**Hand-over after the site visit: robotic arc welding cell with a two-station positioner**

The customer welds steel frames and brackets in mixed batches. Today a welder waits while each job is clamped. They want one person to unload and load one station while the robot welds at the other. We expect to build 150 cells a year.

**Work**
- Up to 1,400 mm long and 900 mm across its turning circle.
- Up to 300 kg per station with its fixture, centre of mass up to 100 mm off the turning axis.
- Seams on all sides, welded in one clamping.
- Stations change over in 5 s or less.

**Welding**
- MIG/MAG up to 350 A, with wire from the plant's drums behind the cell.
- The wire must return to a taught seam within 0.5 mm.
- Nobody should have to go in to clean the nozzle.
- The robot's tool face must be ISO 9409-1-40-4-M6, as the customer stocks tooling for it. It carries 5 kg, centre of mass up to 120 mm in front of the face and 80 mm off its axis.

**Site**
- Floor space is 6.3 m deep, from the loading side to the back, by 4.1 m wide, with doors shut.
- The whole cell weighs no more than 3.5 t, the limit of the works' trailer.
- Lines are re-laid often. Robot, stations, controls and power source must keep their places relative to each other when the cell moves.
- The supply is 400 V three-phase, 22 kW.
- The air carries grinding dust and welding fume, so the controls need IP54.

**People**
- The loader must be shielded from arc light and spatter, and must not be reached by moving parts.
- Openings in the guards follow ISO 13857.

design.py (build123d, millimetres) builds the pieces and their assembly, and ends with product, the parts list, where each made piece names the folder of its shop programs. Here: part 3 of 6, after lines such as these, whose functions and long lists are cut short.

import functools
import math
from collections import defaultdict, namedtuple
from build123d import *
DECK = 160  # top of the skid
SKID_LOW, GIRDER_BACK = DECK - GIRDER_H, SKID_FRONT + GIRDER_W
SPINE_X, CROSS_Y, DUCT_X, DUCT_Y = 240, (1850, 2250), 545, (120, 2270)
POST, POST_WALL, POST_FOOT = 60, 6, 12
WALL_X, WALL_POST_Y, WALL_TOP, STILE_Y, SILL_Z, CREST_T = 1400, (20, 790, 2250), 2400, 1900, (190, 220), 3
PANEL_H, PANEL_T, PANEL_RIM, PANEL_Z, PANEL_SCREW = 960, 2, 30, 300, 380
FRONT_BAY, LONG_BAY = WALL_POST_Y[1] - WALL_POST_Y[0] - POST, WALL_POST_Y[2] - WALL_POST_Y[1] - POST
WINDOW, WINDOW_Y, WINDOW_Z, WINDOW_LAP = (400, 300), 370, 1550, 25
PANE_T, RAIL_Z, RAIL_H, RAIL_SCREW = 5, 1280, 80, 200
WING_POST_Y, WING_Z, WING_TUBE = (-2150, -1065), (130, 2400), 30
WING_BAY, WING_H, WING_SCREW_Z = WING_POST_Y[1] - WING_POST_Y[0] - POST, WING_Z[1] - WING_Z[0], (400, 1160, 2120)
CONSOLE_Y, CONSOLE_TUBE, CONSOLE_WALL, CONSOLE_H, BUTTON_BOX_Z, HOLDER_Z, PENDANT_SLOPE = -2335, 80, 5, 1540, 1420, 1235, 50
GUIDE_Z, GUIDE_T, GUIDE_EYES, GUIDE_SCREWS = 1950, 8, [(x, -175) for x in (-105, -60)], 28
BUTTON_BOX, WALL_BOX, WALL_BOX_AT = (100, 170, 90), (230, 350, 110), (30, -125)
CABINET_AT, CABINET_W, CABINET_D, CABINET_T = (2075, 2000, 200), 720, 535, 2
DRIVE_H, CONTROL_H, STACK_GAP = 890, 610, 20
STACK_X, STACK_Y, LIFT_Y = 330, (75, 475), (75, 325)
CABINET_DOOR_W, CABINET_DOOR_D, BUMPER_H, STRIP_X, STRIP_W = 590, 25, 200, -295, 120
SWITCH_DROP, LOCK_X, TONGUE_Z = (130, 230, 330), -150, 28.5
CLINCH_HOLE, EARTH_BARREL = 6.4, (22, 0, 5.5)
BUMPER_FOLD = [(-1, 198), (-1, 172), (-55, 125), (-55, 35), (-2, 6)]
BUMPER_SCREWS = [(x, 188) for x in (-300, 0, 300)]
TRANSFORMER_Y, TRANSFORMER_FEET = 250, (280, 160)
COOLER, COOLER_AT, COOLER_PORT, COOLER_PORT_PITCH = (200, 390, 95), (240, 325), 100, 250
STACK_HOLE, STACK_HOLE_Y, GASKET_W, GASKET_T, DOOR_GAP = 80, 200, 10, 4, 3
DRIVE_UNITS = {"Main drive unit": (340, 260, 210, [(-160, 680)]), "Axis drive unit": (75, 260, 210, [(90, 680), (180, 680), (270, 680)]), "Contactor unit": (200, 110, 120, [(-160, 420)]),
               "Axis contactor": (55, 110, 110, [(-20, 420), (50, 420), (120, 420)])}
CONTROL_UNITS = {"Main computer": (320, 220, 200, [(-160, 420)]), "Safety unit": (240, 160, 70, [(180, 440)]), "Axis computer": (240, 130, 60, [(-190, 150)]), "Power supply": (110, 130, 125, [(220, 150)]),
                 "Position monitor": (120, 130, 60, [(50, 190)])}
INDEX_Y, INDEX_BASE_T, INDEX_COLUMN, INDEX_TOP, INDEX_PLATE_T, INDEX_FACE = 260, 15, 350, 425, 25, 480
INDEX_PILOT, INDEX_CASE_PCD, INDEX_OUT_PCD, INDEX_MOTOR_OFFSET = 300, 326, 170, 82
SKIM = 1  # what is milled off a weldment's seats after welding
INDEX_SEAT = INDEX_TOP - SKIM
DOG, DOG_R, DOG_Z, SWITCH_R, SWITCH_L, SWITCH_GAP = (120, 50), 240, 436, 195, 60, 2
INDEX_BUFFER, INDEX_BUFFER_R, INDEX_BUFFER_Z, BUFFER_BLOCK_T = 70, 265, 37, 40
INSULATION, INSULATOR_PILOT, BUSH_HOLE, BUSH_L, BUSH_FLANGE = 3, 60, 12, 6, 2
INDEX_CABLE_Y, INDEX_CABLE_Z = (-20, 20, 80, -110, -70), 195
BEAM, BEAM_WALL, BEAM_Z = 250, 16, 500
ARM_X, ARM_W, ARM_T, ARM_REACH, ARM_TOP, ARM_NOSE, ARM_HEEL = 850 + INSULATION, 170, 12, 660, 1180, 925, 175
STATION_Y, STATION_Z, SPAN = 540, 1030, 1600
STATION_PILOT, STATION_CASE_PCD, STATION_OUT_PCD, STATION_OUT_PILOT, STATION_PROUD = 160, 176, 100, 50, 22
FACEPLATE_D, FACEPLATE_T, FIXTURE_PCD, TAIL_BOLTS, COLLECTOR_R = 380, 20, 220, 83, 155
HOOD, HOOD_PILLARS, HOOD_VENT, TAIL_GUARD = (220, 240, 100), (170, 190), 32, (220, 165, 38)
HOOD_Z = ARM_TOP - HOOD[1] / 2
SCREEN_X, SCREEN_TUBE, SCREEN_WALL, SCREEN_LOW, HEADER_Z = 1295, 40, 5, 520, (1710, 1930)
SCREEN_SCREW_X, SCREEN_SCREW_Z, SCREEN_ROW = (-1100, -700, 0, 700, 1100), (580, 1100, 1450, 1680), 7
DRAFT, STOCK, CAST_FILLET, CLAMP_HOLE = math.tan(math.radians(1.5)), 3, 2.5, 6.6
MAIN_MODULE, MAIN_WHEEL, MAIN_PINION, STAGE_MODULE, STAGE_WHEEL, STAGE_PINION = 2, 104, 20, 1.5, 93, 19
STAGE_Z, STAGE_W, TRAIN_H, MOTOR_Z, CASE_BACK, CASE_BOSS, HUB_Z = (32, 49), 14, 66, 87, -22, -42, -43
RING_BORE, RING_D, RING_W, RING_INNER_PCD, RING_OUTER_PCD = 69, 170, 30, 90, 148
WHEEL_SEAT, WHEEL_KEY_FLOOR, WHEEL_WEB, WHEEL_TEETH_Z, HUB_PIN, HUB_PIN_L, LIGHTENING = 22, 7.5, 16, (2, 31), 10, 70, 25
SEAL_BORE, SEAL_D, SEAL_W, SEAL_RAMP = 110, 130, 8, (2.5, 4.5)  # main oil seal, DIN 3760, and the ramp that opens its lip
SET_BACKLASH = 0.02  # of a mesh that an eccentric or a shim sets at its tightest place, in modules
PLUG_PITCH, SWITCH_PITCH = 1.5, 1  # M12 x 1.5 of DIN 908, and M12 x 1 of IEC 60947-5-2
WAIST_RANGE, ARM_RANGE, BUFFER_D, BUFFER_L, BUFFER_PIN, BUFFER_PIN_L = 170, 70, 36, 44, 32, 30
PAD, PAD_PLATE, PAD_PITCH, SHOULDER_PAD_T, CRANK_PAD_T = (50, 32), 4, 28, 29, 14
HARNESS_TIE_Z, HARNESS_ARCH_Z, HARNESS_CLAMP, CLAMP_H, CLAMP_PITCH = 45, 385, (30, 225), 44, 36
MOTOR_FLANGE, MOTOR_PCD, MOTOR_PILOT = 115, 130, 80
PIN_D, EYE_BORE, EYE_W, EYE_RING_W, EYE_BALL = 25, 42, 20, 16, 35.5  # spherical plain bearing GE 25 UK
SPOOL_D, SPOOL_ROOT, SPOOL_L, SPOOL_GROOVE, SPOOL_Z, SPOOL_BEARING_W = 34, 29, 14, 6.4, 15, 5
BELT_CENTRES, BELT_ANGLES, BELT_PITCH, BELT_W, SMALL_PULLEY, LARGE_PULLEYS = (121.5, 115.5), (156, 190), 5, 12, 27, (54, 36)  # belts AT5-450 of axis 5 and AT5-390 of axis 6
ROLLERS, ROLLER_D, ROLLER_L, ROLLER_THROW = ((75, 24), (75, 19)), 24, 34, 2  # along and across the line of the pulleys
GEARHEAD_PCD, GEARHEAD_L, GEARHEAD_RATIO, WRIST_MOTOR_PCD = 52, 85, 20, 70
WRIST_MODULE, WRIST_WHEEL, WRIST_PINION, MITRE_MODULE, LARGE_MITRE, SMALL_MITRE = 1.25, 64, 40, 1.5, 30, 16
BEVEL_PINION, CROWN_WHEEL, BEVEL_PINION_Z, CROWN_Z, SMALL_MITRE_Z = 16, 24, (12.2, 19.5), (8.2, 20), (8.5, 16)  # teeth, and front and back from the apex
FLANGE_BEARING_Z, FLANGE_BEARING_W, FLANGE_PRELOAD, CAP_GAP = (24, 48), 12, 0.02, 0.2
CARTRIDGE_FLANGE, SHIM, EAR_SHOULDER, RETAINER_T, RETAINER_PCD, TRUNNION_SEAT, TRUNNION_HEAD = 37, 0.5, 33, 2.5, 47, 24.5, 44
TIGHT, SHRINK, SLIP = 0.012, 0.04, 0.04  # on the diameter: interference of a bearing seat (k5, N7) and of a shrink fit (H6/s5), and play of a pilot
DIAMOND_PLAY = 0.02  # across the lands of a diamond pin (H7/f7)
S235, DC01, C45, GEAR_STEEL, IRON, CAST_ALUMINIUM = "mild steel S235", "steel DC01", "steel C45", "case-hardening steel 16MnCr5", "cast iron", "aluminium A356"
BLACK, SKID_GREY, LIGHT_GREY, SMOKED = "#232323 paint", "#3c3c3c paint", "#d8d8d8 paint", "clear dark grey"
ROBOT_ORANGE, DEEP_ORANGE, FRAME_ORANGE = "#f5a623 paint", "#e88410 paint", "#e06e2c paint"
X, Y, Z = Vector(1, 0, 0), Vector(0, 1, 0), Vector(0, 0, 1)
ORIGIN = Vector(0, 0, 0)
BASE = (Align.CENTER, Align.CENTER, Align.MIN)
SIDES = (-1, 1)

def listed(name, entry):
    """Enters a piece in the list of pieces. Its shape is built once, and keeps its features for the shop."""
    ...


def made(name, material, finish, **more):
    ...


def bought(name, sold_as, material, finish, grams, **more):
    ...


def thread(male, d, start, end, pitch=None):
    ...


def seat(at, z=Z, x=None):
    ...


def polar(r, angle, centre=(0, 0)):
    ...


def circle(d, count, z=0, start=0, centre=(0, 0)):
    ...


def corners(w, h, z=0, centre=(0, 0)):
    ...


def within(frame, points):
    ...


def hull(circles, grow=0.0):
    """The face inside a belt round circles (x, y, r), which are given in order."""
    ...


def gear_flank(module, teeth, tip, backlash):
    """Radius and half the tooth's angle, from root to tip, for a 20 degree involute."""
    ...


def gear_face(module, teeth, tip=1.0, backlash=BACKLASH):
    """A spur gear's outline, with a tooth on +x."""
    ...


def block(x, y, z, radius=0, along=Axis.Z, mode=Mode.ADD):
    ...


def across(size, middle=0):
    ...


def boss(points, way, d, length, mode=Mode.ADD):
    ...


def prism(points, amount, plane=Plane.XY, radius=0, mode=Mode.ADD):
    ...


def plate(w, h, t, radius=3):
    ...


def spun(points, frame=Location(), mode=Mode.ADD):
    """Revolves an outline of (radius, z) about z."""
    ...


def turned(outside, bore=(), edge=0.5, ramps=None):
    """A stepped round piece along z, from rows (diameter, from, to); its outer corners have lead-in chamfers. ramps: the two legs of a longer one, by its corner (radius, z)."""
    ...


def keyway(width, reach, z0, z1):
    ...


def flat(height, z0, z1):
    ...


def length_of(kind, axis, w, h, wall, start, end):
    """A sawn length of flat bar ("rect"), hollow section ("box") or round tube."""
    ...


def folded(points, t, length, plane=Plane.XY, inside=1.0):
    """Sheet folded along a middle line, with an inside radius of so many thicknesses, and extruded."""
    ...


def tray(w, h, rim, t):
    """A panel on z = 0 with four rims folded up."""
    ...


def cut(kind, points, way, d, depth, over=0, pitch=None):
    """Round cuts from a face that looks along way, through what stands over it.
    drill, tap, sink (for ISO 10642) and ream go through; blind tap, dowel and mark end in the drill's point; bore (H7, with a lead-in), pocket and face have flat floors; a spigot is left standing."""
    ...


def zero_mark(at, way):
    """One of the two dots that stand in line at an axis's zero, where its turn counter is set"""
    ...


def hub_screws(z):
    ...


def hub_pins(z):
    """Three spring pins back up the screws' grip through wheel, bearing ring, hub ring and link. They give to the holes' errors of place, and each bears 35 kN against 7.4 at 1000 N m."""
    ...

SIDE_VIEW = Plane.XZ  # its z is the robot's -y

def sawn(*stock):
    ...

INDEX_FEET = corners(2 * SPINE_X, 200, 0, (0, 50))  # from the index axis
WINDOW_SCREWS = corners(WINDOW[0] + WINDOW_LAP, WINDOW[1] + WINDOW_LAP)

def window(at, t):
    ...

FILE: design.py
@made("Wire guide", S235, LIGHT_GREY)
def make_wire_guide():
    x, y = GUIDE_EYES[0]
    with BuildPart() as guide:
        folded([(-GUIDE_T / 2, 25), (-GUIDE_T / 2, y), (x - 25, y)], GUIDE_T, 50, Plane.XY.offset(-25), 1.5)
        cut("drill", [Z * z for z in across(GUIDE_SCREWS)], X, 6.6, GUIDE_T)
        cut("drill", within(Pos(0, GUIDE_T / 2), GUIDE_EYES), Y, 30, GUIDE_T)
    return guide.part


PANE_Y = (WALL_POST_Y[0] + WALL_POST_Y[2]) / 2
RAIL_SCREW_Y = [sum(WALL_POST_Y[k:k + 2]) / 2 + s * RAIL_SCREW for k in (0, 1) for s in SIDES]


def pane_screws(side):
    """(y, z) of the screws of the lower (-1) or upper (1) pane."""
    return [(y, z) for y in WALL_POST_Y for z in ((400, 1160) if side < 0 else (1360, 2120))] + [(y, RAIL_Z + side * 20) for y in RAIL_SCREW_Y]


def pane(side, edge):
    block(across(WALL_POST_Y[2] - WALL_POST_Y[0] + 40), (RAIL_Z + side, edge), (0, PANE_T), 5)
    cut("drill", [(PANE_Y - y, z, 0) for y, z in pane_screws(side)], -Z, 8, PANE_T)


@made("Lower pane", "PC", SMOKED)
def make_lower_pane():
    with BuildPart() as sheet:
        pane(-1, PANEL_Z)
    return sheet.part


@made("Upper pane", "PC", SMOKED)
def make_upper_pane():
    with BuildPart() as sheet:
        pane(1, PANEL_Z + 2 * PANEL_H)
        window((PANE_Y - WINDOW_Y, WINDOW_Z), PANE_T)
    return sheet.part


@made("Red pane", "PC", "#b8282c plastic")
def make_red_pane():
    with BuildPart() as sheet:
        plate(WINDOW[0] + 2 * WINDOW_LAP, WINDOW[1] + 2 * WINDOW_LAP, 3, 8)
        cut("drill", WINDOW_SCREWS, -Z, 7, 3)
    return sheet.part


def pane_rail(length):
    with BuildPart() as rail:
        length_of("box", "Y", RAIL_H, 40, POST_WALL, *across(length))
        cut("tap", [(-20, y, z) for y, z, _ in corners(2 * RAIL_SCREW, 40)], -X, 6, POST_WALL)
    return rail.part


@made("Short rail", S235, FRAME_ORANGE)
def make_short_rail():
    return pane_rail(FRONT_BAY)


@made("Long rail", S235, FRAME_ORANGE)
def make_long_rail():
    return pane_rail(LONG_BAY)


@made("Short edging", S235, BLACK)
def make_short_edging():
    return sawn("box", "Y", 20, 20, 2, *across(FRONT_BAY))


@made("Long edging", S235, BLACK)
def make_long_edging():
    return sawn("box", "Y", 20, 20, 2, *across(LONG_BAY))


@made("Wing stile", S235, BLACK)
def make_wing_stile():
    with BuildPart() as stile:
        length_of("box", "Z", WING_TUBE, WING_TUBE, 2, *WING_Z)
        cut("drill", [(0, WING_TUBE / 2, z) for z in WING_SCREW_Z], Y, 6.6, 2)
        cut("drill", [(0, -WING_TUBE / 2, z) for z in WING_SCREW_Z], -Y, 12, 2)  # for the screw's head and the driver
    return stile.part


@made("Wing rail", S235, BLACK)
def make_wing_rail():
    return sawn("box", "Y", WING_TUBE, WING_TUBE, 2, *across(WING_BAY - 2 * WING_TUBE))


@made("Wing skirt", DC01, BLACK)
def make_wing_skirt():  # passes over the posts' feet and beside their anchors
    with BuildPart() as skirt:
        block(across(PANEL_T), across(WING_BAY - 4), (SKID_LOW, WING_Z[0] + 25))
    return skirt.part


@made("Console base", S235, SKID_GREY)
def make_console_base():
    with BuildPart() as base:
        plate(200, 200, 10, 8)
        cut("drill", corners(160, 160) + [ORIGIN], -Z, 12, 10)
    return base.part


HOLDER_SCREW_Z = (HOLDER_Z + 20, HOLDER_Z + 42)
HOLDER_FOLD = (-55, HOLDER_Z)


@made("Console post", S235, BLACK)
def make_console_post():
    with BuildPart() as tube:
        length_of("box", "Z", CONSOLE_TUBE, CONSOLE_TUBE, CONSOLE_WALL, 10, CONSOLE_H)
        cut("tap", [(0, -CONSOLE_TUBE / 2, z) for z in (*HOLDER_SCREW_Z, *across(BUTTON_BOX[1] + 20, BUTTON_BOX_Z))], -Y, 5, CONSOLE_WALL)
    return tube.part


@made("Pendant holder", S235, BLACK)
def make_pendant_holder():
    toe = polar(200, 180 + PENDANT_SLOPE, HOLDER_FOLD)
    with BuildPart() as holder:
        folded([(-2, HOLDER_Z + 54), (-2, HOLDER_Z), HOLDER_FOLD, toe, polar(40, 90 + PENDANT_SLOPE, toe)], 4, 160, Plane.YZ.offset(-80))
        cut("drill", [(0, 0, z) for z in HOLDER_SCREW_Z], Y, 5.5, 4)
    return holder.part


# ======== Cabinets: x across, y from the front frame back ========
# They are closed to the shop's air (IP54). The doors' corner welds and the sealant under the switch strips aren't drawn
CABINET_BACK = seat((0, CABINET_D - CABINET_T, 0), -Y, X)
CABLE_ENTRY = [(x, 50) for x in (-150, -100, -50, 0, 50, -250)]


def lugs(h, at=(0, 0), z=0):
    return [(at[0], at[1] + s * (h / 2 + 10), z) for s in SIDES]


def unit_screws(units, z=0):
    return [p for _, h, _, places in units.values() for at in places for p in lugs(h, at, z)]


def cabinet_shell(height, units):
    half, back = (CABINET_W - CABINET_T) / 2, CABINET_D - CABINET_T / 2
    folded([(-half, CABINET_T), (-half, back), (half, back), (half, CABINET_T)], CABINET_T, height - 2 * CABINET_T, Plane.XY.offset(CABINET_T))
    cut("drill", within(CABINET_BACK, unit_screws(units)), -Y, CLINCH_HOLE, CABINET_T)
    cut("drill", within(CABINET_BACK, CABLE_ENTRY), -Y, 30, CABINET_T)


@made("Drive cabinet shell", DC01, LIGHT_GREY)
def make_drive_cabinet_shell():
    with BuildPart() as shell:
        cabinet_shell(DRIVE_H, DRIVE_UNITS)
        cut("drill", within(CABINET_BACK, lugs(COOLER[1], COOLER_AT)), -Y, CLINCH_HOLE, CABINET_T)
        cut("drill", within(CABINET_BACK, circle(COOLER_PORT_PITCH, 2, 0, 90, COOLER_AT)), -Y, COOLER_PORT, CABINET_T)  # the heat exchanger covers them
    return shell.part


@made("Control cabinet shell", DC01, LIGHT_GREY)
def make_control_cabinet_shell():  # its walls give off the computers' 120 W at 11 K
    with BuildPart() as shell:
        cabinet_shell(CONTROL_H, CONTROL_UNITS)
    return shell.part


def cabinet_lid(rows):
    block(across(CABINET_W), (0, CABINET_D), (0, CABINET_T), 2)
    cut("drill", [(s * STACK_X, y, 0) for s in SIDES for y in rows], -Z, 9, CABINET_T)


@made("Cabinet floor", DC01, LIGHT_GREY)
def make_cabinet_floor():
    with BuildPart() as floor:
        cabinet_lid(STACK_Y)
        cut("drill", corners(*TRANSFORMER_FEET, 0, (60, TRANSFORMER_Y)), -Z, CLINCH_HOLE, CABINET_T)
    return floor.part


@made("Cabinet deck", DC01, LIGHT_GREY)
def make_cabinet_deck():
    with BuildPart() as deck:
        cabinet_lid(STACK_Y)
        cut("drill", [Y * STACK_HOLE_Y], -Z, STACK_HOLE, CABINET_T)
    return deck.part


@made("Cabinet roof", DC01, LIGHT_GREY)
def make_cabinet_roof():
    with BuildPart() as roof:
        cabinet_lid(LIFT_Y)
    return roof.part


def strip_screws(height, z=0):
    return [(STRIP_X, level, z) for level in (BUMPER_H + 20, height - 20)]


def cabinet_front(height):
    with BuildPart() as front:
        block(across(CABINET_W), (CABINET_T, height - CABINET_T), (-CABINET_T, 0))
        block((-205, CABINET_W / 2 - 20), (BUMPER_H + 25, height - 25), (-5, 5), 8, mode=Mode.SUBTRACT)
        block(across(70, STRIP_X), (height - SWITCH_DROP[-1] - 35, height - SWITCH_DROP[0] + 35), (-5, 5), 8, mode=Mode.SUBTRACT)
        cut("drill", strip_screws(height) + BUMPER_SCREWS, Z, CLINCH_HOLE, CABINET_T)
    return front.part


@made("Drive cabinet front", DC01, LIGHT_GREY)
def make_drive_cabinet_front():
    return cabinet_front(DRIVE_H)


@made("Control cabinet front", DC01, LIGHT_GREY)
def make_control_cabinet_front():
    return cabinet_front(CONTROL_H)


def switch_strip(height):
    with BuildPart() as strip:
        block(across(STRIP_W, STRIP_X), (BUMPER_H + 3, height - 5), (0, CABINET_T), 4)
        cut("drill", strip_screws(height), -Z, 5.5, CABINET_T)
        cut("drill", [(STRIP_X, height - drop) for drop in SWITCH_DROP], -Z, 22.5, CABINET_T)  # IEC 60947-5-1, D22
    return strip.part


@made("Drive switch strip", DC01, BLACK)
def make_drive_switch_strip():
    return switch_strip(DRIVE_H)


@made("Control switch strip", DC01, BLACK)
def make_control_switch_strip():
    return switch_strip(CONTROL_H)


CABINET_DOOR_X = (CABINET_W - CABINET_DOOR_W) / 2


def cabinet_door(height):
    with BuildPart() as door:
        tray(CABINET_DOOR_W, height - BUMPER_H - 10, CABINET_DOOR_D - DOOR_GAP, PANEL_T)
        cut("drill", [(LOCK_X - CABINET_DOOR_X, 0)], -Z, 22.5, PANEL_T)
    return door.part


@made("Drive cabinet door", DC01, LIGHT_GREY)
def make_drive_cabinet_door():
    return cabinet_door(DRIVE_H)


@made("Control cabinet door", DC01, LIGHT_GREY)
def make_control_cabinet_door():
    return cabinet_door(CONTROL_H)


@made("Connector hood", DC01, LIGHT_GREY)
def make_connector_hood():
    with BuildPart() as hood:
        folded(BUMPER_FOLD, CABINET_T, CABINET_W - 2 * CABINET_T, Plane.YZ.offset(CABINET_T - CABINET_W / 2))
        cut("drill", [(x, 0, z) for x, z in BUMPER_SCREWS], Y, 5.5, CABINET_T)
    return hood.part


@made("Hood cheek", DC01, LIGHT_GREY)
def make_hood_cheek():
    with BuildPart() as cheek:
        prism([(0, 174), (-56, 126), (-56, 34), (0, 4)], CABINET_T)
    return cheek.part


@made("Stack bar", S235, BLACK)
def make_stack_bar():
    with BuildPart() as bar:
        length_of("rect", "Y", STACK_GAP, 60, 0, 0, CABINET_D)
        cut("tap", [(0, y, STACK_GAP / 2) for y in STACK_Y], Z, 8, STACK_GAP)
    return bar.part


@made("Lifting angle", S235, BLACK)
def make_lifting_angle():
    with BuildPart() as angle:
        folded([(-20, 2), (28, 2), (28, 45)], 4, LIFT_Y[1] - LIFT_Y[0] + 90, SIDE_VIEW.offset(-LIFT_Y[1] - 45))
        cut("drill", [(0, y, 0) for y in LIFT_Y], -Z, 9, 4)
        cut("drill", [(30, sum(LIFT_Y) / 2, 30)], X, 14, 4)
    return angle.part


# ======== Positioner ========
@made("Index base", S235, SKID_GREY)
def make_index_base():
    with BuildPart() as base:
        plate(2 * SPINE_X + 100, 400, INDEX_BASE_T, 15)
        cut("drill", INDEX_FEET, -Z, 14, INDEX_BASE_T)
        block(across(300), across(320), (0, INDEX_BASE_T), 30, mode=Mode.SUBTRACT)
    return base.part


@made("Index column", S235, BLACK)
def make_index_column():
    with BuildPart() as column:
        length_of("box", "Z", INDEX_COLUMN, INDEX_COLUMN, 16, DECK + INDEX_BASE_T, INDEX_TOP - INDEX_PLATE_T)
        cut("drill", [(INDEX_COLUMN / 2, y, INDEX_CABLE_Z) for y in INDEX_CABLE_Y], X, 30, 16)
    return column.part


BUFFER_BLOCK_Y = -DOG[1] / 2 - INDEX_BUFFER - BUFFER_BLOCK_T / 2


@made("Index top", S235, SKID_GREY)
def make_index_top():  # the reducer's seat is milled after welding
    with BuildPart() as top:
        block(across(440), across(390), (-INDEX_PLATE_T, 0), 50)
        block(across(2 * INDEX_BUFFER_R + INDEX_BUFFER + 24), (BUFFER_BLOCK_Y - 32, BUFFER_BLOCK_Y + 110), (-INDEX_PLATE_T, 0), 10)  # ears for the buffers
        cut("bore", [Z * -SKIM], Z, INDEX_PILOT, INDEX_PLATE_T - SKIM)
        cut("pocket", [ORIGIN], Z, 356, SKIM)
        cut("tap", circle(INDEX_CASE_PCD, 8, -SKIM, 22.5), Z, 10, INDEX_PLATE_T - SKIM)
        cut("drill", circle(2 * SWITCH_R, 2), Z, 12.5, INDEX_PLATE_T)  # proximity switches M12 x 1
        cut("drill", circle(2 * SWITCH_R, 4, 0, 45), Z, CLAMP_HOLE, INDEX_PLATE_T)
    return top.part


@made("Buffer block", S235, SKID_GREY)
def make_buffer_block():
    with BuildPart() as abutment:
        length_of("rect", "Z", INDEX_BUFFER, BUFFER_BLOCK_T, 0, 0, INDEX_BUFFER)
        cut("tap", [(0, BUFFER_BLOCK_T / 2, INDEX_BUFFER_Z)], Y, 12, BUFFER_BLOCK_T)
    return abutment.part


@made("Index dog", S235, FRAME_ORANGE)
def make_index_dog():
    return sawn("rect", "Z", *DOG, 0, DOG_Z, BEAM_Z)


@made("Beam pad", S235, FRAME_ORANGE)
def make_beam_pad():  # faced and bored after welding
    with BuildPart() as pad:
        turned([(210, INDEX_FACE - SKIM, BEAM_Z)], [(92, INDEX_FACE - SKIM, BEAM_Z)], 1)
        cut("face", [Z * INDEX_FACE], -Z, 220, 0, SKIM)
        cut("bore", [Z * INDEX_FACE], -Z, 100, 8)
        cut("drill", circle(INDEX_OUT_PCD, 8, INDEX_FACE, 22.5), -Z, 13.5, BEAM_Z - INDEX_FACE)
    return pad.part


@made("Frame beam", S235, FRAME_ORANGE)
def make_frame_beam():
    with BuildPart() as beam:
        length_of("box", "X", BEAM, BEAM, BEAM_WALL, -ARM_X, ARM_X)
        cut("drill", circle(INDEX_OUT_PCD, 8, -BEAM / 2, 22.5), -Z, 13.5, BEAM_WALL)
        cut("drill", circle(INDEX_OUT_PCD, 8, BEAM / 2, 22.5), Z, 22, BEAM_WALL)  # for the driver
        cut("drill", [Z * (-BEAM / 2)], -Z, 50, BEAM_WALL)
    return beam.part


def arm_plate():
    half = [(ARM_HEEL, BEAM_Z), (ARM_REACH, ARM_NOSE), (ARM_REACH, ARM_TOP)]
    prism(half + [(-y, z) for y, z in half[::-1]], ARM_T, radius=4)


STATIONS = [(s * STATION_Y, STATION_Z) for s in SIDES]
COLLECTORS = [(s * (STATION_Y - COLLECTOR_R), STATION_Z) for s in SIDES]


@made("Head inner plate", S235, FRAME_ORANGE)
def make_head_inner_plate():
    with BuildPart() as side:
        arm_plate()
        cut("drill", STATIONS, -Z, 200.5, ARM_T)
        cut("drill", [(0, BEAM_Z + BEAM / 2)], -Z, 150, ARM_T)
        cut("drill", COLLECTORS, -Z, 37, ARM_T)
        cut("tap", [p for at in COLLECTORS for p in circle(56, 2, 0, 90, at)], -Z, 6, ARM_T)
        for y, z in STATIONS:
            zero_mark((y, z - FACEPLATE_D / 2 - 5, ARM_T), Z)
    return side.part


@made("Head outer plate", S235, FRAME_ORANGE)
def make_head_outer_plate():
    with BuildPart() as side:
        arm_plate()
        cut("drill", STATIONS, -Z, 180, ARM_T)
        cut("tap", [p for y, _ in STATIONS for p in corners(*HOOD_PILLARS, 0, (y, HOOD_Z))], -Z, 6, ARM_T)
    return side.part

@made("Tail inner plate", S235, FRAME_ORANGE)
def make_tail_inner_plate():  # tapped after welding, in line with the headstocks
    with BuildPart() as side:
        arm_plate()
        cut("drill", STATIONS, -Z, INSULATOR_PILOT + 4, ARM_T)
        cut("tap", [p for at in STATIONS for p in corners(TAIL_BOLTS, TAIL_BOLTS, 0, at)], -Z, 10, ARM_T)
    return side.part


@made("Tail outer plate", S235, FRAME_ORANGE)
def make_tail_outer_plate():
    with BuildPart() as side:
        arm_plate()
    return side.part


@made("Arm top", S235, FRAME_ORANGE)
def make_arm_top():
    with BuildPart() as top:
        block(across(ARM_W - 2 * ARM_T), across(2 * ARM_REACH), (-ARM_T, 0))
        cut("tap", circle(80, 2), Z, 10, ARM_T)
    return top.part


@made("Arm skirt", S235, FRAME_ORANGE)
def make_arm_skirt():
    with BuildPart() as skirt:
        folded([(0, BEAM_Z + 2.5), (ARM_HEEL - 1, BEAM_Z + 2.5), (ARM_REACH - 2.5, ARM_NOSE + 1), (ARM_REACH - 2.5, ARM_TOP - ARM_T)], 5, ARM_W - 2 * ARM_T, Plane.YZ.offset(ARM_T - ARM_W / 2))
    return skirt.part


@made("Headstock ring", S235, FRAME_ORANGE)
def make_headstock_ring():  # faced and bored after welding
    with BuildPart() as ring:
        turned([(200, -SKIM, ARM_T), (216, ARM_T, 20)], [(STATION_PILOT - 4 * SKIM, -SKIM, 20)], 1)
        cut("face", [ORIGIN], -Z, 210, 0, SKIM)
        cut("bore", [ORIGIN], -Z, STATION_PILOT, 20)
        cut("tap", circle(STATION_CASE_PCD, 8, 0, 22.5), -Z, 8, 20)
        for kind, d, depth in (("drill", CLAMP_HOLE, 20 + SKIM), ("mark", 13.5, 6)):  # sunk clamping holes
            cut(kind, circle(180, 4, -SKIM), -Z, d, depth)
    return ring.part


@made("Insulating disc", "phenolic laminate", "brown plastic")
def make_insulating_disc():  # behind each faceplate and tail bearing: no welding current passes a bearing
    with BuildPart() as disc:
        turned([(145, 0, INSULATION), (INSULATOR_PILOT - SLIP, INSULATION, 10)], [(STATION_OUT_PILOT, 0, 10)])
        cut("drill", circle(STATION_OUT_PCD, 6) + corners(TAIL_BOLTS, TAIL_BOLTS), -Z, 10.5, INSULATION)
    return disc.part


@made("Faceplate", S235, "blackened steel")
def make_faceplate():  # the brush's track and the fixture's seat stay bare
    with BuildPart() as disc:
        boss([ORIGIN], Z, FACEPLATE_D, FACEPLATE_T)
        cut("bore", [Z * FACEPLATE_T], Z, INSULATOR_PILOT, FACEPLATE_T)
        cut("drill", circle(STATION_OUT_PCD, 6, FACEPLATE_T), Z, BUSH_HOLE, FACEPLATE_T)
        cut("pocket", circle(STATION_OUT_PCD, 6, FACEPLATE_T), Z, 24, FACEPLATE_T - BUSH_L)
        cut("tap", circle(FIXTURE_PCD, 4, FACEPLATE_T), Z, 12, FACEPLATE_T)
        cut("ream", circle(FIXTURE_PCD, 4, FACEPLATE_T, 45), Z, 6, FACEPLATE_T)  # the fixture's dowels
        zero_mark((0, -FACEPLATE_D / 2, FACEPLATE_T / 2), -Y)
    return disc.part


HEAD_FACE = STATION_PROUD + INSULATION + FACEPLATE_T - ARM_X
TAIL_FACE = HEAD_FACE + SPAN


@made("Tail plate", S235, FRAME_ORANGE)
def make_tail_plate():
    with BuildPart() as disc:
        boss([ORIGIN], Z, 300, 15)
        cut("bore", [Z * 15], Z, 40, 15)
        cut("tap", circle(FIXTURE_PCD, 4, 15), Z, 12, 15)
        cut("ream", circle(FIXTURE_PCD, 4, 15, 45), Z, 6, 15)
    return disc.part


@made("Tail spindle", "structural steel S355", "steel")
def make_tail_spindle():
    with BuildPart() as spindle:
        turned([(40 - SLIP, 3, 15), (44, 15, 18), (30 - TIGHT, 18, 60)], edge=1)
    return spindle.part


VENT_SEAT = seat((0, HOOD[1] / 2, HOOD[2] / 2), Y)


@made("Motor hood", DC01, FRAME_ORANGE)
def make_motor_hood():
    with BuildPart() as hood:
        tray(*HOOD[:2], HOOD[2] + 1, PANEL_T)
        cut("drill", corners(*HOOD_PILLARS), -Z, 6.6, PANEL_T)
        cut("drill", [VENT_SEAT.position], Y, HOOD_VENT, PANEL_T)
    return hood.part


@made("Tail guard", S235, FRAME_ORANGE)
def make_tail_guard():  # covers the tail bearing, and is open below for its set screw
    (w, h, depth), t = TAIL_GUARD, 4
    with BuildPart() as guard:
        folded([((t - w) / 2, -h), ((t - w) / 2, -t / 2), ((w - t) / 2, -t / 2), ((w - t) / 2, -h)], t, depth, Plane.YZ.offset(-depth))
    return guard.part


SCREEN_RAIL_Z, SCREEN_POST_X = ARM_TOP + SCREEN_TUBE / 2, SCREEN_X - SCREEN_TUBE / 2
SCREEN_BOLTS = [s * (ARM_X + ARM_W / 2) + k * 40 for s in SIDES for k in SIDES]
UPPER_SCREWS = [(x, SCREEN_RAIL_Z + SCREEN_ROW) for x in SCREEN_SCREW_X] + [(s * SCREEN_POST_X, z) for s in SIDES for z in SCREEN_SCREW_Z[2:]]
APRON_SCREWS = [(x, SCREEN_RAIL_Z - SCREEN_ROW) for x in SCREEN_SCREW_X[1:-1]]
FLAP_SCREWS = [(SCREEN_SCREW_X[-1], SCREEN_RAIL_Z - SCREEN_ROW)] + [(SCREEN_POST_X, z) for z in SCREEN_SCREW_Z[:2]]
HEADER_SCREW_Z = across(120, sum(HEADER_Z) / 2)


@made("Screen rail", S235, BLACK)
def make_screen_rail():
    with BuildPart() as rail:
        length_of("box", "X", SCREEN_TUBE, SCREEN_TUBE, SCREEN_WALL, SCREEN_TUBE - SCREEN_X, SCREEN_X - SCREEN_TUBE)
        cut("drill", [(x, 0, -SCREEN_TUBE / 2) for x in SCREEN_BOLTS], -Z, 11, SCREEN_WALL)
        cut("drill", [(x, 0, SCREEN_TUBE / 2) for x in SCREEN_BOLTS], Z, 18, SCREEN_WALL)  # for the driver
        cut("tap", [(x, -SCREEN_TUBE / 2, s * SCREEN_ROW) for x in SCREEN_SCREW_X for s in SIDES], -Y, 5, SCREEN_WALL)
    return rail.part


@made("Screen top rail", S235, BLACK)
def make_screen_top_rail():
    return sawn("box", "X", SCREEN_TUBE, 20, 2, -SCREEN_X, SCREEN_X)


@made("Screen upright", S235, BLACK)
def make_screen_upright():
    with BuildPart() as upright:
        length_of("box", "Z", SCREEN_TUBE, SCREEN_TUBE, SCREEN_WALL, SCREEN_LOW, HEADER_Z[1])
        cut("tap", [(0, -SCREEN_TUBE / 2, z) for z in SCREEN_SCREW_Z], -Y, 5, SCREEN_WALL)
        for side in SIDES:
            cut("tap", [(side * SCREEN_TUBE / 2, 0, z) for z in HEADER_SCREW_Z], X * side, 5, SCREEN_WALL)
    return upright.part


@made("Screen header", DC01, "#c8621e paint")
def make_screen_header():  # the folded beam that keeps the screen's frame square, in two lengths for the brake
    width = SCREEN_X - SCREEN_TUBE
    with BuildPart() as header:
        tray(width, HEADER_Z[1] - HEADER_Z[0], 38, PANEL_T)
        for side in SIDES:
            cut("drill", [(side * width / 2, z - sum(HEADER_Z) / 2, SCREEN_TUBE / 2) for z in HEADER_SCREW_Z], X * side, 5.5, PANEL_T)
    return header.part


def screen_sheet(x, z, screws, hole=5.5):
    with BuildPart() as sheet:
        block(x, z, across(PANEL_T), 2)
        cut("drill", [(*p, PANEL_T / 2) for p in screws], Z, hole, PANEL_T)
    return sheet.part


@made("Screen sheet", DC01, BLACK)
def make_screen_sheet():
    return screen_sheet((-SCREEN_X, SCREEN_X), (SCREEN_RAIL_Z + 1, HEADER_Z[0]), UPPER_SCREWS, hole=6.6)  # wider holes take up the errors of place over its length


@made("Screen apron", DC01, BLACK)
def make_screen_apron():
    return screen_sheet(across(2 * ARM_X - 6), (BEAM_Z + BEAM + 4, SCREEN_RAIL_Z - 1), APRON_SCREWS)


@made("Screen flap", DC01, BLACK)
def make_screen_flap():
    return screen_sheet((ARM_X + ARM_W + 3, SCREEN_X), (SCREEN_LOW, SCREEN_RAIL_Z - 1), FLAP_SCREWS)


# ======== Standard parts ========
SCREW_NAMES = {"ISO4762": "Cap screw", "ISO7380": "Button screw", "ISO10642": "Countersunk screw", "ISO4026": "Set screw", "ISO4032": "Nut", "ISO4035": "Thin nut", "ISO7089": "Washer", "ISO2338": "Dowel", "CLINCH": "Clinch nut"}
CAP_HEAD = {3: 5.5, 4: 7, 5: 8.5, 6: 10, 8: 13, 10: 16, 12: 18, 16: 24}
KEY_SIZE = {3: 2.5, 4: 3, 5: 4, 6: 5, 8: 6, 10: 8, 12: 10, 16: 14}
BUTTON_HEAD = {3: 5.7, 5: 9.5, 6: 10.5}
WASHER_SIZE, WASHER_T = {6: (6.4, 12), 10: (10.5, 20), 20: (21, 37)}, {6: 1.6, 10: 2, 20: 3}
NUT_SIZE = {"ISO4032": {5: (8, 4.7), 6: (10, 5.2), 8: (13, 6.8), 20: (30, 18)}, "ISO4035": {12: (18, 6), 20: (30, 10)}}


def polygon_bar(sides, flats, z0, z1, mode=Mode.ADD):
    prism([p[:2] for p in circle(flats / math.cos(math.pi / sides), sides, 0, 180 / sides * (sides == 8))], z1 - z0, Plane.XY.offset(z0), mode=mode)


@functools.cache
def standard(size):
    """Lists a screw, nut, washer or dowel, and gives its name."""
    norm, sizes = size.split()
    d, length = (*map(float, sizes.lstrip("M").split("x")), 0)[:2]

    @listed(f"{SCREW_NAMES[norm]} {sizes}", {"bought": size})
    def make_standard():
        with BuildPart() as part:
            shank = [(0, -length), (0.42 * d, -length), (d / 2, 0.08 * d - length)]
            if norm == "ISO4762":
                spun(shank + [(d / 2, 0), (CAP_HEAD[d] / 2, 0), (CAP_HEAD[d] / 2, d), (0, d)])
                polygon_bar(6, KEY_SIZE[d], d / 2, d, Mode.SUBTRACT)
            elif norm == "ISO7380":
                spun(shank + [(d / 2, 0), (BUTTON_HEAD[d] / 2, 0), (BUTTON_HEAD[d] / 2, 0.15 * d), (0.45 * d, 0.55 * d), (0, 0.55 * d)])
                polygon_bar(6, 0.65 * d, 0.2 * d, d, Mode.SUBTRACT)
            elif norm == "ISO10642":
                spun(shank + [(d / 2, -0.62 * d), (1.12 * d, 0), (0, 0)])
                polygon_bar(6, 0.65 * d, -0.4 * d, 0, Mode.SUBTRACT)
            elif norm == "ISO4026":
                spun(shank + [(d / 2, 0), (0, 0)])
                polygon_bar(6, d / 2, -d / 2, 0, Mode.SUBTRACT)
            elif norm == "ISO7089":
                spun(annulus(*WASHER_SIZE[d], 0, WASHER_T[d]))
            elif norm == "ISO2338":
                turned([(d, 0, length)])
            elif norm == "CLINCH":
                turned([(CLINCH_HOLE, -0.9, 0), (8.7, 0, 2)], [(d, -0.9, 2)], 0)
            else:
                flats, height = NUT_SIZE[norm][d]
                polygon_bar(6, flats, 0, height)
                boss([ORIGIN], Z, d, 20, Mode.SUBTRACT)
        return part.part
    return f"{SCREW_NAMES[norm]} {sizes}"


def revolved(points):
    with BuildPart() as part:
        spun(points)
    return part.part


def annulus(bore, outside, z0, z1):
    return [(bore / 2, z0), (outside / 2, z0), (outside / 2, z1), (bore / 2, z1)]


def rolling_bearing(code, bore, outside, width, grams, kind="sealed ball bearing {}-2RS"):
    """The inner ring, and the outer ring with its seals and its balls or rollers, which are drawn as one ring in the groove"""
    inner, outer, middle = (bore + 0.3 * (outside - bore)) / 2, (outside - 0.3 * (outside - bore)) / 2, width / 2
    sold_as = f"{kind.format(code)}, {bore} x {outside} x {width}"
    track = [(inner, middle - 1.5), (inner - 0.8, middle - 0.7)]
    halves = {"Inner": [(bore / 2, 0), (inner, 0), *track], "Outer": [(outside / 2, 0), (outer, 0), (outer, 0.3), (inner + 0.03, 0.3), *((r + 0.03, z) for r, z in track)]}
    for (word, half), share in zip(halves.items(), (0.3, 0.7)):
        bought(f"{word} ring {code}", sold_as, "bearing steel 100Cr6", "ground steel", share * grams)(lambda half=half: revolved(half + [(r, width - z) for r, z in half[::-1]]))


def shaft_seal(bore, outside, width):  # lip and rim are drawn as they sit, not at their free sizes
    r, rim = bore / 2, outside / 2 + 0.04
    lip = [(r + 1.5, 0), (rim, 0), (rim, width), (r + 1, width), (r, 0.3 * width)]
    bought(f"Shaft seal {bore}", f"rotary shaft seal DIN 3760 A {bore} x {outside} x {width}", "rubber NBR", "black rubber", round(outside * width / 20))(lambda: revolved(lip))


def parallel_key(width):
    @bought(f"Key {width}", f"parallel key DIN6885 A {width} x {width} x 12", C45, "steel", width ** 2 / 12)
    def make_key():
        with BuildPart() as key:
            extrude(Plane.YZ * hull([(0, width / 2, width / 2), (0, 12 - width / 2, width / 2)]), width, dir=X)
        return key.part


for row in (("6204", 20, 47, 14, 105), ("61912", 60, 85, 13, 190), ("6802", 15, 24, SPOOL_BEARING_W, 7), ("6804", 20, 32, 7, 18), ("6805", 25, 37, 7, 22), ("6902", 15, 28, 7, 16),
            ("NUP204", 20, 47, 14, 120, "cylindrical roller bearing {} E, 22 kN static"), ("7004", 20, 42, FLANGE_BEARING_W, 68, "angular contact ball bearing {} AC, 25 degrees, flush ground")):
    rolling_bearing(*row)
for row in ((SEAL_BORE, SEAL_D, SEAL_W), (50, 72, 8), (65, 85, 10), (35, 47, 7), (25, 35, 7)):
    shaft_seal(*row)
for width in (6, 5):
    parallel_key(width)

TAPER_BEARING, MAIN_BEARING = "taper roller bearing 32005, 25 x 47 x 15", "crossed roller bearing XU 08 0120, 69 x 170 x 30, bolted, inner ring drilled for three pins"
ROD_BEARING = "maintenance-free spherical plain bearing GE 25 UK, 25 x 42 x 20, 127 kN static"


@bought("Inner ring GE25", ROD_BEARING, "bearing steel 100Cr6", "ground steel", 62)
def make_rod_bearing_inner_ring():
    with BuildPart() as ring:
        Sphere(EYE_BALL / 2)
        spun(annulus(PIN_D, EYE_BORE, *across(EYE_W)), mode=Mode.INTERSECT)
    return ring.part


@bought("Outer ring GE25", ROD_BEARING, "bearing steel 100Cr6", "ground steel", 58)
def make_rod_bearing_outer_ring():
    with BuildPart() as ring:
        spun(annulus(PIN_D, EYE_BORE, *across(EYE_RING_W)))
        Sphere(EYE_BALL / 2 + 0.03, mode=Mode.SUBTRACT)
    return ring.part


@bought("Taper cup", TAPER_BEARING, "bearing steel 100Cr6", "ground steel", 36)
def make_taper_cup():
    return revolved([(18.75, 0), (23.5, 0), (23.5, 11.5), (22.05, 11.5)])


@bought("Taper cone", TAPER_BEARING, "bearing steel 100Cr6", "ground steel", 74)
def make_taper_cone():  # with its rollers as one ring
    return revolved([(12.5, 0), (16, 0), (19, 1), (22, 11.5), (17.5, 13), (17.5, 15), (12.5, 15)])


@bought("Main bearing inner ring", MAIN_BEARING, "bearing steel 100Cr6", "ground steel", 1650)
def make_main_bearing_inner_ring():  # with its rollers as one ring
    with BuildPart() as ring:
        spun([(RING_BORE / 2, -RING_W), (59, -RING_W), (59, -21), (65, -15), (59, -9), (59, 0), (RING_BORE / 2, 0)])
        cut("drill", hub_screws(0), Z, 9, RING_W)
        cut("drill", hub_pins(0), Z, HUB_PIN, RING_W)
    return ring.part


@bought("Main bearing outer ring", MAIN_BEARING, "bearing steel 100Cr6", "ground steel", 2350)
def make_main_bearing_outer_ring():
    with BuildPart() as ring:
        spun([(RING_D / 2, -RING_W), (60.05, -RING_W), (60.05, -20), (65.05, -15), (60.05, -10), (60.05, 0), (RING_D / 2, 0)])
        cut("drill", circle(RING_OUTER_PCD, 6), Z, 9, RING_W)
        cut("pocket", circle(RING_OUTER_PCD, 6), Z, 15, 10)
    return ring.part


@bought("Face seal", "axial face seal ring 410 x 420 x 9.5", "rubber NBR", "black rubber", 55)
def make_face_seal():  # the turntable presses its lip down to 8
    return revolved([(205, 0), (210, 0), (210, 5), (209.5, 9.5), (208.5, 9.5), (205, 4)])


@bought("Oil plug", "screw plug DIN 908 M12 x 1.5 with sealing ring", "steel", "zinc steel", 12, threads=[thread(True, 12, (0, 0, 0), (0, 0, -12), PLUG_PITCH)])
def make_oil_plug():
    with BuildPart() as plug:
        turned([(12, -12, 0), (17, 0, 3)])
        polygon_bar(6, 6, -4, 3, Mode.SUBTRACT)
    return plug.part


@bought("Spring pin", "slotted spring pin ISO 8752 10 x 70, heavy duty", "spring steel", "blackened steel", 27)
def make_spring_pin():  # drawn as it sits, with its slot closed
    with BuildPart() as pin:
        turned([(HUB_PIN, 0, HUB_PIN_L)], [(HUB_PIN - 4, 0, HUB_PIN_L)], 0.8)
    return pin.part


@bought("Small spring pin", "slotted spring pin ISO 8752 4 x 12, heavy duty", "spring steel", "blackened steel", 0.8)
def make_small_spring_pin():  # drawn as it sits, with its slot closed
    with BuildPart() as pin:
        turned([(4, 0, 12)], [(2.4, 0, 12)], 0.3)
    return pin.part


def diamond_pin(d, length):
    @bought(f"Diamond pin {d}", f"diamond locating pin {d} x {length}, shank p6, head f7, hardened and ground", "steel", "ground steel", round(d * d * length / 180))
    def make_diamond_pin():  # its head is relieved along x
        with BuildPart() as pin:
            with BuildSketch(Plane.XY.offset(length / 2)):
                Circle((d - DIAMOND_PLAY) / 2)
                Polygon((0.36 * d, 0), (0, 0.72 * d), (-0.36 * d, 0), (0, -0.72 * d), align=None, mode=Mode.INTERSECT)
            extrude(amount=length / 2)
            boss([ORIGIN], Z, d + TIGHT, length / 2)
            spun([(0, 0), (0.42 * d, 0), (d, d), (d, length - d), (0.42 * d, length), (0, length)], mode=Mode.INTERSECT)  # a lead-in at each end
        return pin.part


diamond_pin(6, 20)
diamond_pin(4, 12)


@bought("End buffer", "stop pin of tempered 42CrMo4: shank 32 x 30, collar 36 x 6, and a polyurethane sleeve 36 x 38 bonded on its neck of 24", "TPU", "black rubber", 400)
def make_end_buffer():  # it stops axis 1 from full speed at full reach
    with BuildPart() as buffer:
        turned([(BUFFER_PIN + 3 * TIGHT, -BUFFER_PIN_L, 0), (BUFFER_D, 0, BUFFER_L)], edge=1)
    return buffer.part


def stop_pad(name, thick, rating):
    @bought(name, f"polyurethane stop pad {PAD[0]} x {PAD[1]} x {thick}, 95 Shore A, bonded to a {PAD_PLATE} mm steel plate, {rating}", "TPU", "black rubber", 42 + 2 * thick)
    def make_stop_pad():
        with BuildPart() as pad:
            plate(*PAD, thick)
            cut("drill", circle(PAD_PITCH, 2), -Z, 5.5, PAD_PLATE)
            cut("pocket", circle(PAD_PITCH, 2, thick), Z, 10, thick - PAD_PLATE)
        return pad.part


# An overrun at full speed and peak torque presses the shoulder's pad in by 9 with 30 kN, and the crank's by 3 with 49 kN.
stop_pad("Shoulder pad", SHOULDER_PAD_T, "3.2 kN/mm")
stop_pad("Crank pad", CRANK_PAD_T, "17 kN/mm")


@bought("Harness clamp", "split cable clamp block 52 x 44 x 20, opening 20 x 30", "PA6", "black plastic", 35)
def make_harness_clamp():  # its halves are drawn as one
    with BuildPart() as clamp:
        block(across(52), across(20), (0, CLAMP_H), 3)
        block(across(20), across(20), across(30, CLAMP_H / 2), 3, Axis.Y, Mode.SUBTRACT)
        cut("drill", circle(CLAMP_PITCH, 2), -Z, 6.6, CLAMP_H)
    return clamp.part


@bought("Spindle nut", "slotted lock nut KM10, M50 x 1.5", "steel", "blackened steel", 140, threads=[thread(False, 50, (0, 0, 0), (0, 0, 11), 1.5)])
def make_spindle_nut():
    with BuildPart() as nut:
        spun(annulus(50, 70, 0, 11))
        with PolarLocations(35, 4):
            Box(5, 6, 11, align=BASE, mode=Mode.SUBTRACT)
    return nut.part


@bought("Shaft bush", "wrapped PTFE-lined bush 12 x 14 x 15", "bronze", "bronze", 4)
def make_shaft_bush():
    return revolved(annulus(12, 14 + 3 * TIGHT, 0, 15))


@bought("Shim ring", "shim ring DIN 988 25 x 35 x 0.5", "steel", "steel", 2)
def make_shim_ring():  # its thickness is picked to preload the elbow's taper bearings
    return revolved(annulus(25.1, 34.9, 0, 0.5))


@bought("Mitre shim", "shim ring DIN 988 14 x 20 x 0.5", "steel", "steel", 0.6)
def make_mitre_shim():  # its thickness is picked to set the backlash of the flange's bevel gears
    return revolved(annulus(14.1, 19.9, 0, SHIM))


@bought("End washer", "large washer 5.3 x 20 x 1.5", "steel", "zinc steel", 3)
def make_end_washer():
    return revolved(annulus(5.3, 20, 0, 1.5))


def d_bore(d, height, z0, z1):
    """A bore with one flat, on +x."""
    add(Solid.make_cylinder(d / 2, z1 - z0, Plane.XY.offset(z0)) - Solid.make_box(d, d, z1 - z0, Plane((height, -d / 2, z0))), mode=Mode.SUBTRACT)


def bevel_gear(teeth, mate, face, front, back, hub, bore):
    """Straight bevel teeth for shafts at a right angle, from the equivalent spur gear on the back cone; the apex is the origin."""
    cone, heel = math.atan(teeth / mate), Vector(teeth, mate) * (MITRE_MODULE / 2)
    spread, toe, tipward = 1 / math.cos(cone), heel * (1 - face / heel.length), Vector(math.cos(cone), -math.sin(cone)) * MITRE_MODULE
    flank = [(math.tan(cone + math.atan((radius - heel.X * spread) / heel.length)), half * spread) for radius, half in gear_flank(MITRE_MODULE, teeth * spread, 1, SET_BACKLASH)]
    outline = [polar(slope, 360 * k / teeth + side * half) for k in range(teeth) for side in SIDES for slope, half in flank[::-side]]
    rim = [(p.X, p.Y) for p in (toe + tipward * 2, heel + tipward * 2, heel - tipward * 1.5)]
    with BuildPart() as gear:
        add(Solid.make_loft([Wire.make_polygon([(x * z, y * z, z) for x, y in outline]) for z in (toe.Y - 3, heel.Y + 2)], ruled=True))
        spun([(0, front), (toe.X + (toe.Y - front) / math.tan(cone), front), *rim, (0, rim[-1][1])], mode=Mode.INTERSECT)
        boss([Z * heel.Y], Z, hub, back - heel.Y)
        d_bore(bore - TIGHT, bore / 2 - 1, 0, back)
    return gear.part


@bought("Large mitre gear", "mitre bevel gear, module 1.5, 30 teeth, hardened, D bore 20", GEAR_STEEL, "blackened steel", 60)
def make_large_mitre_gear():
    return bevel_gear(LARGE_MITRE, LARGE_MITRE, 7, 17.1, 24.5, 23.5, 20)


@bought("Small mitre gear", "mitre bevel gear, module 1.5, 16 teeth, hardened, D bore 8", GEAR_STEEL, "blackened steel", 16)
def make_small_mitre_gear():  # 5.8 N m at axis 6's peak: 270 MPa at the root, 1340 on the flank
    return bevel_gear(SMALL_MITRE, SMALL_MITRE, 5, *SMALL_MITRE_Z, 18, 8)


@bought("Bevel pinion", "bevel pinion, module 1.5, 16 teeth, for 1.5 to 1, hardened, D bore 10", GEAR_STEEL, "blackened steel", 16)
def make_bevel_pinion():  # 930 N at axis 6's peak: 330 MPa at the root, 1340 on the flank, 1.5 kN on the bearing 6902
    return bevel_gear(BEVEL_PINION, CROWN_WHEEL, 7, *BEVEL_PINION_Z, 17, 10)


@bought("Crown wheel", "bevel gear, module 1.5, 24 teeth, for 1.5 to 1, hardened, D bore 14", GEAR_STEEL, "blackened steel", 39)
def make_crown_wheel():
    return bevel_gear(CROWN_WHEEL, BEVEL_PINION, 7, *CROWN_Z, 22, 14)


def pulley_radius(teeth):
    return teeth * BELT_PITCH / (2 * math.pi) - 0.61


def pulley(teeth, hub):
    r = pulley_radius(teeth)
    gap = [(r, -1.8), (r - 1.1, -1.3), (r - 1.1, 1.3), (r, 1.8)]
    prism([polar(radius, 360 * k / teeth + math.degrees(side / radius)) for k in range(teeth) for radius, side in gap], 15, Plane.XY.offset(8))
    boss([ORIGIN], Z, hub, 8)


@bought("Drive pulley", "timing pulley AT5, 27 teeth, 12 mm belt, bore 14, keyway", "aluminium 6061", "aluminium", 55)
def make_drive_pulley():
    with BuildPart() as wheel:
        pulley(SMALL_PULLEY, 25)
        boss([Z * 8, Z * 22], Z, 2 * pulley_radius(SMALL_PULLEY) + 4, 1)  # only this pulley has flanges
        boss([ORIGIN], Z, 14 - TIGHT, 23, Mode.SUBTRACT)
        keyway(5, 9.3, 0, 23)
    return wheel.part


def shaft_pulley(teeth, bore):
    with BuildPart() as wheel:
        pulley(teeth, 40)
        d_bore(bore - TIGHT, bore / 2 - 1, 0, 23)
    return wheel.part


@bought("Bend pulley", "timing pulley AT5, 54 teeth, 12 mm belt, D bore 20", "aluminium 6061", "aluminium", 230)
def make_bend_pulley():
    return shaft_pulley(LARGE_PULLEYS[0], 20)


@bought("Twist pulley", "timing pulley AT5, 36 teeth, 12 mm belt, D bore 10", "aluminium 6061", "aluminium", 120)
def make_twist_pulley():
    return shaft_pulley(LARGE_PULLEYS[1], 10)


def timing_belt(k):  # 300 N when the brake slips, against 460 on 11 teeth in mesh. Drawn without its teeth
    wheels = [(0, 0, pulley_radius(LARGE_PULLEYS[k])), (BELT_CENTRES[k], 0, pulley_radius(SMALL_PULLEY)), (*ROLLERS[k], ROLLER_D / 2)]
    with BuildPart() as belt:
        extrude(hull(wheels, 1.5), BELT_W / 2, dir=Z, both=True)
        extrude(hull(wheels), BELT_W / 2, dir=Z, both=True, mode=Mode.SUBTRACT)
    return belt.part


@bought("Long timing belt", "timing belt AT5, 12 wide, endless, 450 long, 90 teeth", "rubber", "black rubber", 18, flexible=True)
def make_long_timing_belt():
    return timing_belt(0)


@bought("Timing belt", "timing belt AT5, 12 wide, endless, 390 long, 78 teeth", "rubber", "black rubber", 16, flexible=True)
def make_timing_belt():
    return timing_belt(1)


TENSIONER = "eccentric belt tension roller 24 x 29 on two ball bearings"


@bought("Tensioner hub", TENSIONER, "steel", "zinc steel", 48)
def make_tensioner_hub():
    with BuildPart() as hub:
        turned([(20, 0, 1.95), (16, 1.95, 31.05)], edge=0)
        polygon_bar(6, 19, 31.05, ROLLER_L)
        cut("drill", [X * ROLLER_THROW], -Z, 6.2, ROLLER_L)
    return hub.part


@bought("Tension roller", TENSIONER, "steel", "steel", 52)
def make_tension_roller():
    return revolved(annulus(16.06, ROLLER_D, 2, 31))


# ======== Motors and reducers: z = 0 is the mounting face, the body lies along +z ========
MAIN_MOTOR = "AC servo motor 1.1 kW, 4.2 N m, 2500 rpm, 400 V 3.2 A, with shaft oil seal, pinion, resolver and 24 V brake of 8 N m"
POSITIONER_MOTOR = "AC servo motor 1.4 kW, 5.4 N m, 2500 rpm, 400 V 4 A, with pinion, resolver and 24 V brake of 8 N m"
WRIST_MOTOR = "AC servo motor 200 W, 0.64 N m, 3000 rpm, 400 V 0.9 A, with resolver and 24 V brake of 0.32 N m"  # the brake slips at 20 N m at the joint
GEARHEAD = "planetary gearbox 60 mm, two stages, 20 to 1, 44 N m"
STATION_REDUCER = "cycloidal reducer with moment bearing and motor flange, 81 to 1, 412 N m"
INDEX_REDUCER = "hollow cycloidal reducer with moment bearing and motor flange, 253 to 1, 1960 N m"
MOTOR_PLUG = {"Main": (74, 0, 162), "Positioner": (74, 0, 187), "Wrist": (42, 0, 114)}


def motor_stator(flange, pcd, pilot, hole, thick, flats, length, rotor, shaft, tail):
    with BuildPart() as stator:
        plate(flange, flange, thick, flange / 10)
        polygon_bar(8, flats, thick, length)
        boss([Z * -3], Z, pilot - SLIP, 3)
        spun([(0, -3), (shaft / 2 + 0.03, -3), (shaft / 2 + 0.03, thick + 3.9), (rotor / 2 + 0.5, thick + 3.9), (rotor / 2 + 0.5, length - 7.9), (tail / 2 + 0.03, length - 7.9), (tail / 2 + 0.03, length), (0, length)], mode=Mode.SUBTRACT)
        cut("drill", circle(pcd, 4, 0, 45), -Z, hole, thick)
    return stator.part


def motor_brake(flats, z0, z1, tail):
    with BuildPart() as brake:
        polygon_bar(8, flats, z0, z1)
        boss([Z * z0], Z, tail + 1, z1 - z0, Mode.SUBTRACT)
        boss([Z * z0], Z, 0.7 * flats + 2, 6, Mode.SUBTRACT)  # room of the friction disc
    return brake.part


def motor_resolver(flats, z0, z1, plug, plug_d):
    with BuildPart() as cap:
        polygon_bar(8, flats, z0, z1)
        chamfer(cap.faces().sort_by(Axis.Z)[-1].edges(), flats / 30)
        boss([plug], -X, plug_d, plug[0] - flats / 2 + 2)
        boss([Z * z0], Z, 0.35 * flats + 1, z1 - z0 - 5, Mode.SUBTRACT)
    return cap.part


def large_motor(size, sold_as, length, stator_grams, rotor_grams):
    """Two lengths of stator on one flange."""
    @bought(f"{size} motor stator", sold_as, "aluminium and steel", ROBOT_ORANGE, stator_grams)
    def make_motor_stator():
        return motor_stator(MOTOR_FLANGE, MOTOR_PCD, MOTOR_PILOT, 9, 12, 108, length, 60, 25, 15)

    @bought(f"{size} motor brake", sold_as, "steel", ROBOT_ORANGE, 800)
    def make_motor_brake():
        return motor_brake(106, length, length + 30, 15)

    @bought(f"{size} motor resolver", sold_as, "aluminium", ROBOT_ORANGE, 400)
    def make_motor_resolver():
        return motor_resolver(100, length + 30, length + 65, MOTOR_PLUG[size], 24)

    @bought(f"{size} motor rotor", sold_as, "steel", "steel", rotor_grams)
    def make_motor_rotor():
        steps = [-20, 16, *(length + z for z in (-8, 1, 5, 35, 55))]
        with BuildPart() as rotor:
            turned(list(zip((25, 60, 15, 74, 15, 35), steps, steps[1:])), edge=0)
            extrude(Pos(0, 0, STAGE_Z[1] - 1 - MOTOR_Z) * gear_face(STAGE_MODULE, STAGE_PINION), 19, dir=Z)
        return rotor.part


large_motor("Main", MAIN_MOTOR, 115, 3600, 1500)
large_motor("Positioner", POSITIONER_MOTOR, 140, 4400, 1850)


@bought("Wrist motor stator", WRIST_MOTOR, "aluminium and steel", ROBOT_ORANGE, 650)
def make_wrist_motor_stator():
    return motor_stator(60, WRIST_MOTOR_PCD, 50, 5.5, 8, 58, 76, 28, 11, 8)


@bought("Wrist motor brake", WRIST_MOTOR, "steel", ROBOT_ORANGE, 330)
def make_wrist_motor_brake():
    return motor_brake(57, 76, 102, 8)


@bought("Wrist motor resolver", WRIST_MOTOR, "aluminium", ROBOT_ORANGE, 140)
def make_wrist_motor_resolver():
    return motor_resolver(56, 102, 126, MOTOR_PLUG["Wrist"], 17)


@bought("Wrist motor rotor", WRIST_MOTOR, "steel", "steel", 280)
def make_wrist_motor_rotor():
    with BuildPart() as rotor:
        turned([(11, -28, 12), (28, 12, 68), (8, 68, 77), (40, 77, 81), (8, 81, 105), (19, 105, 118)], edge=0)
        flat(4.5, -28, -4)
    return rotor.part


@bought("Gearhead case", GEARHEAD, "steel and aluminium", ROBOT_ORANGE, 700)
def make_gearhead_case():
    with BuildPart() as case:
        turned([(40 - SLIP, -3, 0), (60, 0, 58)], edge=0)
        block(across(60), across(60), (58, GEARHEAD_L), 6)
        spun([(0, -3), (8.53, -3), (8.53, 11.9), (22.5, 11.9), (22.5, 42.1), (12.03, 42.1), (12.03, 81), (25, 81), (25, GEARHEAD_L), (0, GEARHEAD_L)], mode=Mode.SUBTRACT)
        cut("blind tap", circle(GEARHEAD_PCD, 4, 0, 45), -Z, 5, 9)
        cut("blind tap", circle(WRIST_MOTOR_PCD, 4, GEARHEAD_L, 45), Z, 5, 10)
    return case.part


@bought("Gearhead output", GEARHEAD, "steel", "steel", 320)
def make_gearhead_output():
    with BuildPart() as carrier:
        turned([(14 + TIGHT, -35, -5), (17, -5, 12), (44, 12, 42)], edge=0)
        block((4, 9), across(5), (-33, -8))
    return carrier.part


@bought("Gearhead input", GEARHEAD, "steel", "steel", 80)
def make_gearhead_input():
    with BuildPart() as sun:
        boss([Z * 42.5], Z, 24, 38)
        d_bore(11 - TIGHT, 4.5, 56, 81)
    return sun.part


def reducer_motor_flange(face, offset):
    cut("pocket", [(offset, 0, face)], Z, MOTOR_PILOT, 4)
    cut("pocket", [(offset, 0, face)], Z, 44.06, 45)
    cut("blind tap", circle(MOTOR_PCD, 4, face, 45, (offset, 0)), Z, 8, 15)


def reducer_input():
    """The splined sleeve that takes the motor's pinion; z = 0 is the motor's face."""
    with BuildPart() as sleeve_gear:
        boss([Z * -44.5], Z, 44, 26)
        extrude(Pos(0, 0, -39) * gear_face(STAGE_MODULE, STAGE_PINION), 25, dir=Z, mode=Mode.SUBTRACT)
    return sleeve_gear.part


STATION_MOTOR_Z, INDEX_MOTOR_Z = 85, 135


@bought("Station reducer case", STATION_REDUCER, "steel", "blackened steel", 6500)
def make_station_reducer_case():
    with BuildPart() as case:
        spun([(67.55, 10), (96, 10), (96, STATION_PROUD), (STATION_PILOT / 2 - SLIP, STATION_PROUD), (STATION_PILOT / 2 - SLIP, STATION_MOTOR_Z), (0, STATION_MOTOR_Z), (0, 40.05), (72.05, 40.05), (72.05, 24.95), (67.55, 24.95)])
        cut("drill", circle(STATION_CASE_PCD, 8, 10, 22.5), -Z, 9, 12)
        reducer_motor_flange(STATION_MOTOR_Z, 0)
    return case.part


@bought("Station reducer output", STATION_REDUCER, "steel", "steel", 4600)
def make_station_reducer_output():
    with BuildPart() as output:
        turned([(STATION_OUT_PILOT - SLIP, -8, 0), (135, 0, 25), (144, 25, 40)], edge=0)
        cut("blind tap", circle(STATION_OUT_PCD, 6), -Z, 10, 20)
    return output.part


@bought("Station reducer input", STATION_REDUCER, "steel", "steel", 200)
def make_station_reducer_input():
    return reducer_input()


@bought("Index reducer case", INDEX_REDUCER, "steel", "blackened steel", 30000)
def make_index_reducer_case():
    seated = INDEX_FACE - INDEX_SEAT
    with BuildPart() as case:
        spun([(115.05, 10), (148, 10), (148, seated - 20), (175, seated - 20), (175, seated), (INDEX_PILOT / 2 - SLIP, seated), (INDEX_PILOT / 2 - SLIP, INDEX_MOTOR_Z), (25, INDEX_MOTOR_Z), (25, 90.05), (125.05, 90.05), (125.05, 39.95), (115.05, 39.95)])
        cut("drill", circle(INDEX_CASE_PCD, 8, seated, 22.5), Z, 11, 20)
        reducer_motor_flange(INDEX_MOTOR_Z, INDEX_MOTOR_OFFSET)
    return case.part


@bought("Index reducer output", INDEX_REDUCER, "steel", "steel", 26000)
def make_index_reducer_output():
    with BuildPart() as output:
        turned([(100 - SLIP, -6, 0), (230, 0, 40), (250, 40, 90)], [(50, -6, 90)], 0)
        cut("blind tap", circle(INDEX_OUT_PCD, 8, 0, 22.5), -Z, 12, 22)
    return output.part


@bought("Index reducer input", INDEX_REDUCER, "steel", "steel", 200)
def make_index_reducer_input():
    return reducer_input()


# ======== Other bought units ========
TAIL_BEARING = "self-aligning flanged bearing unit UCF206, shaft 30, bolts 83 apart"
TAIL_SET_SCREW = (0, 23 - TIGHT / 2, 35.5)
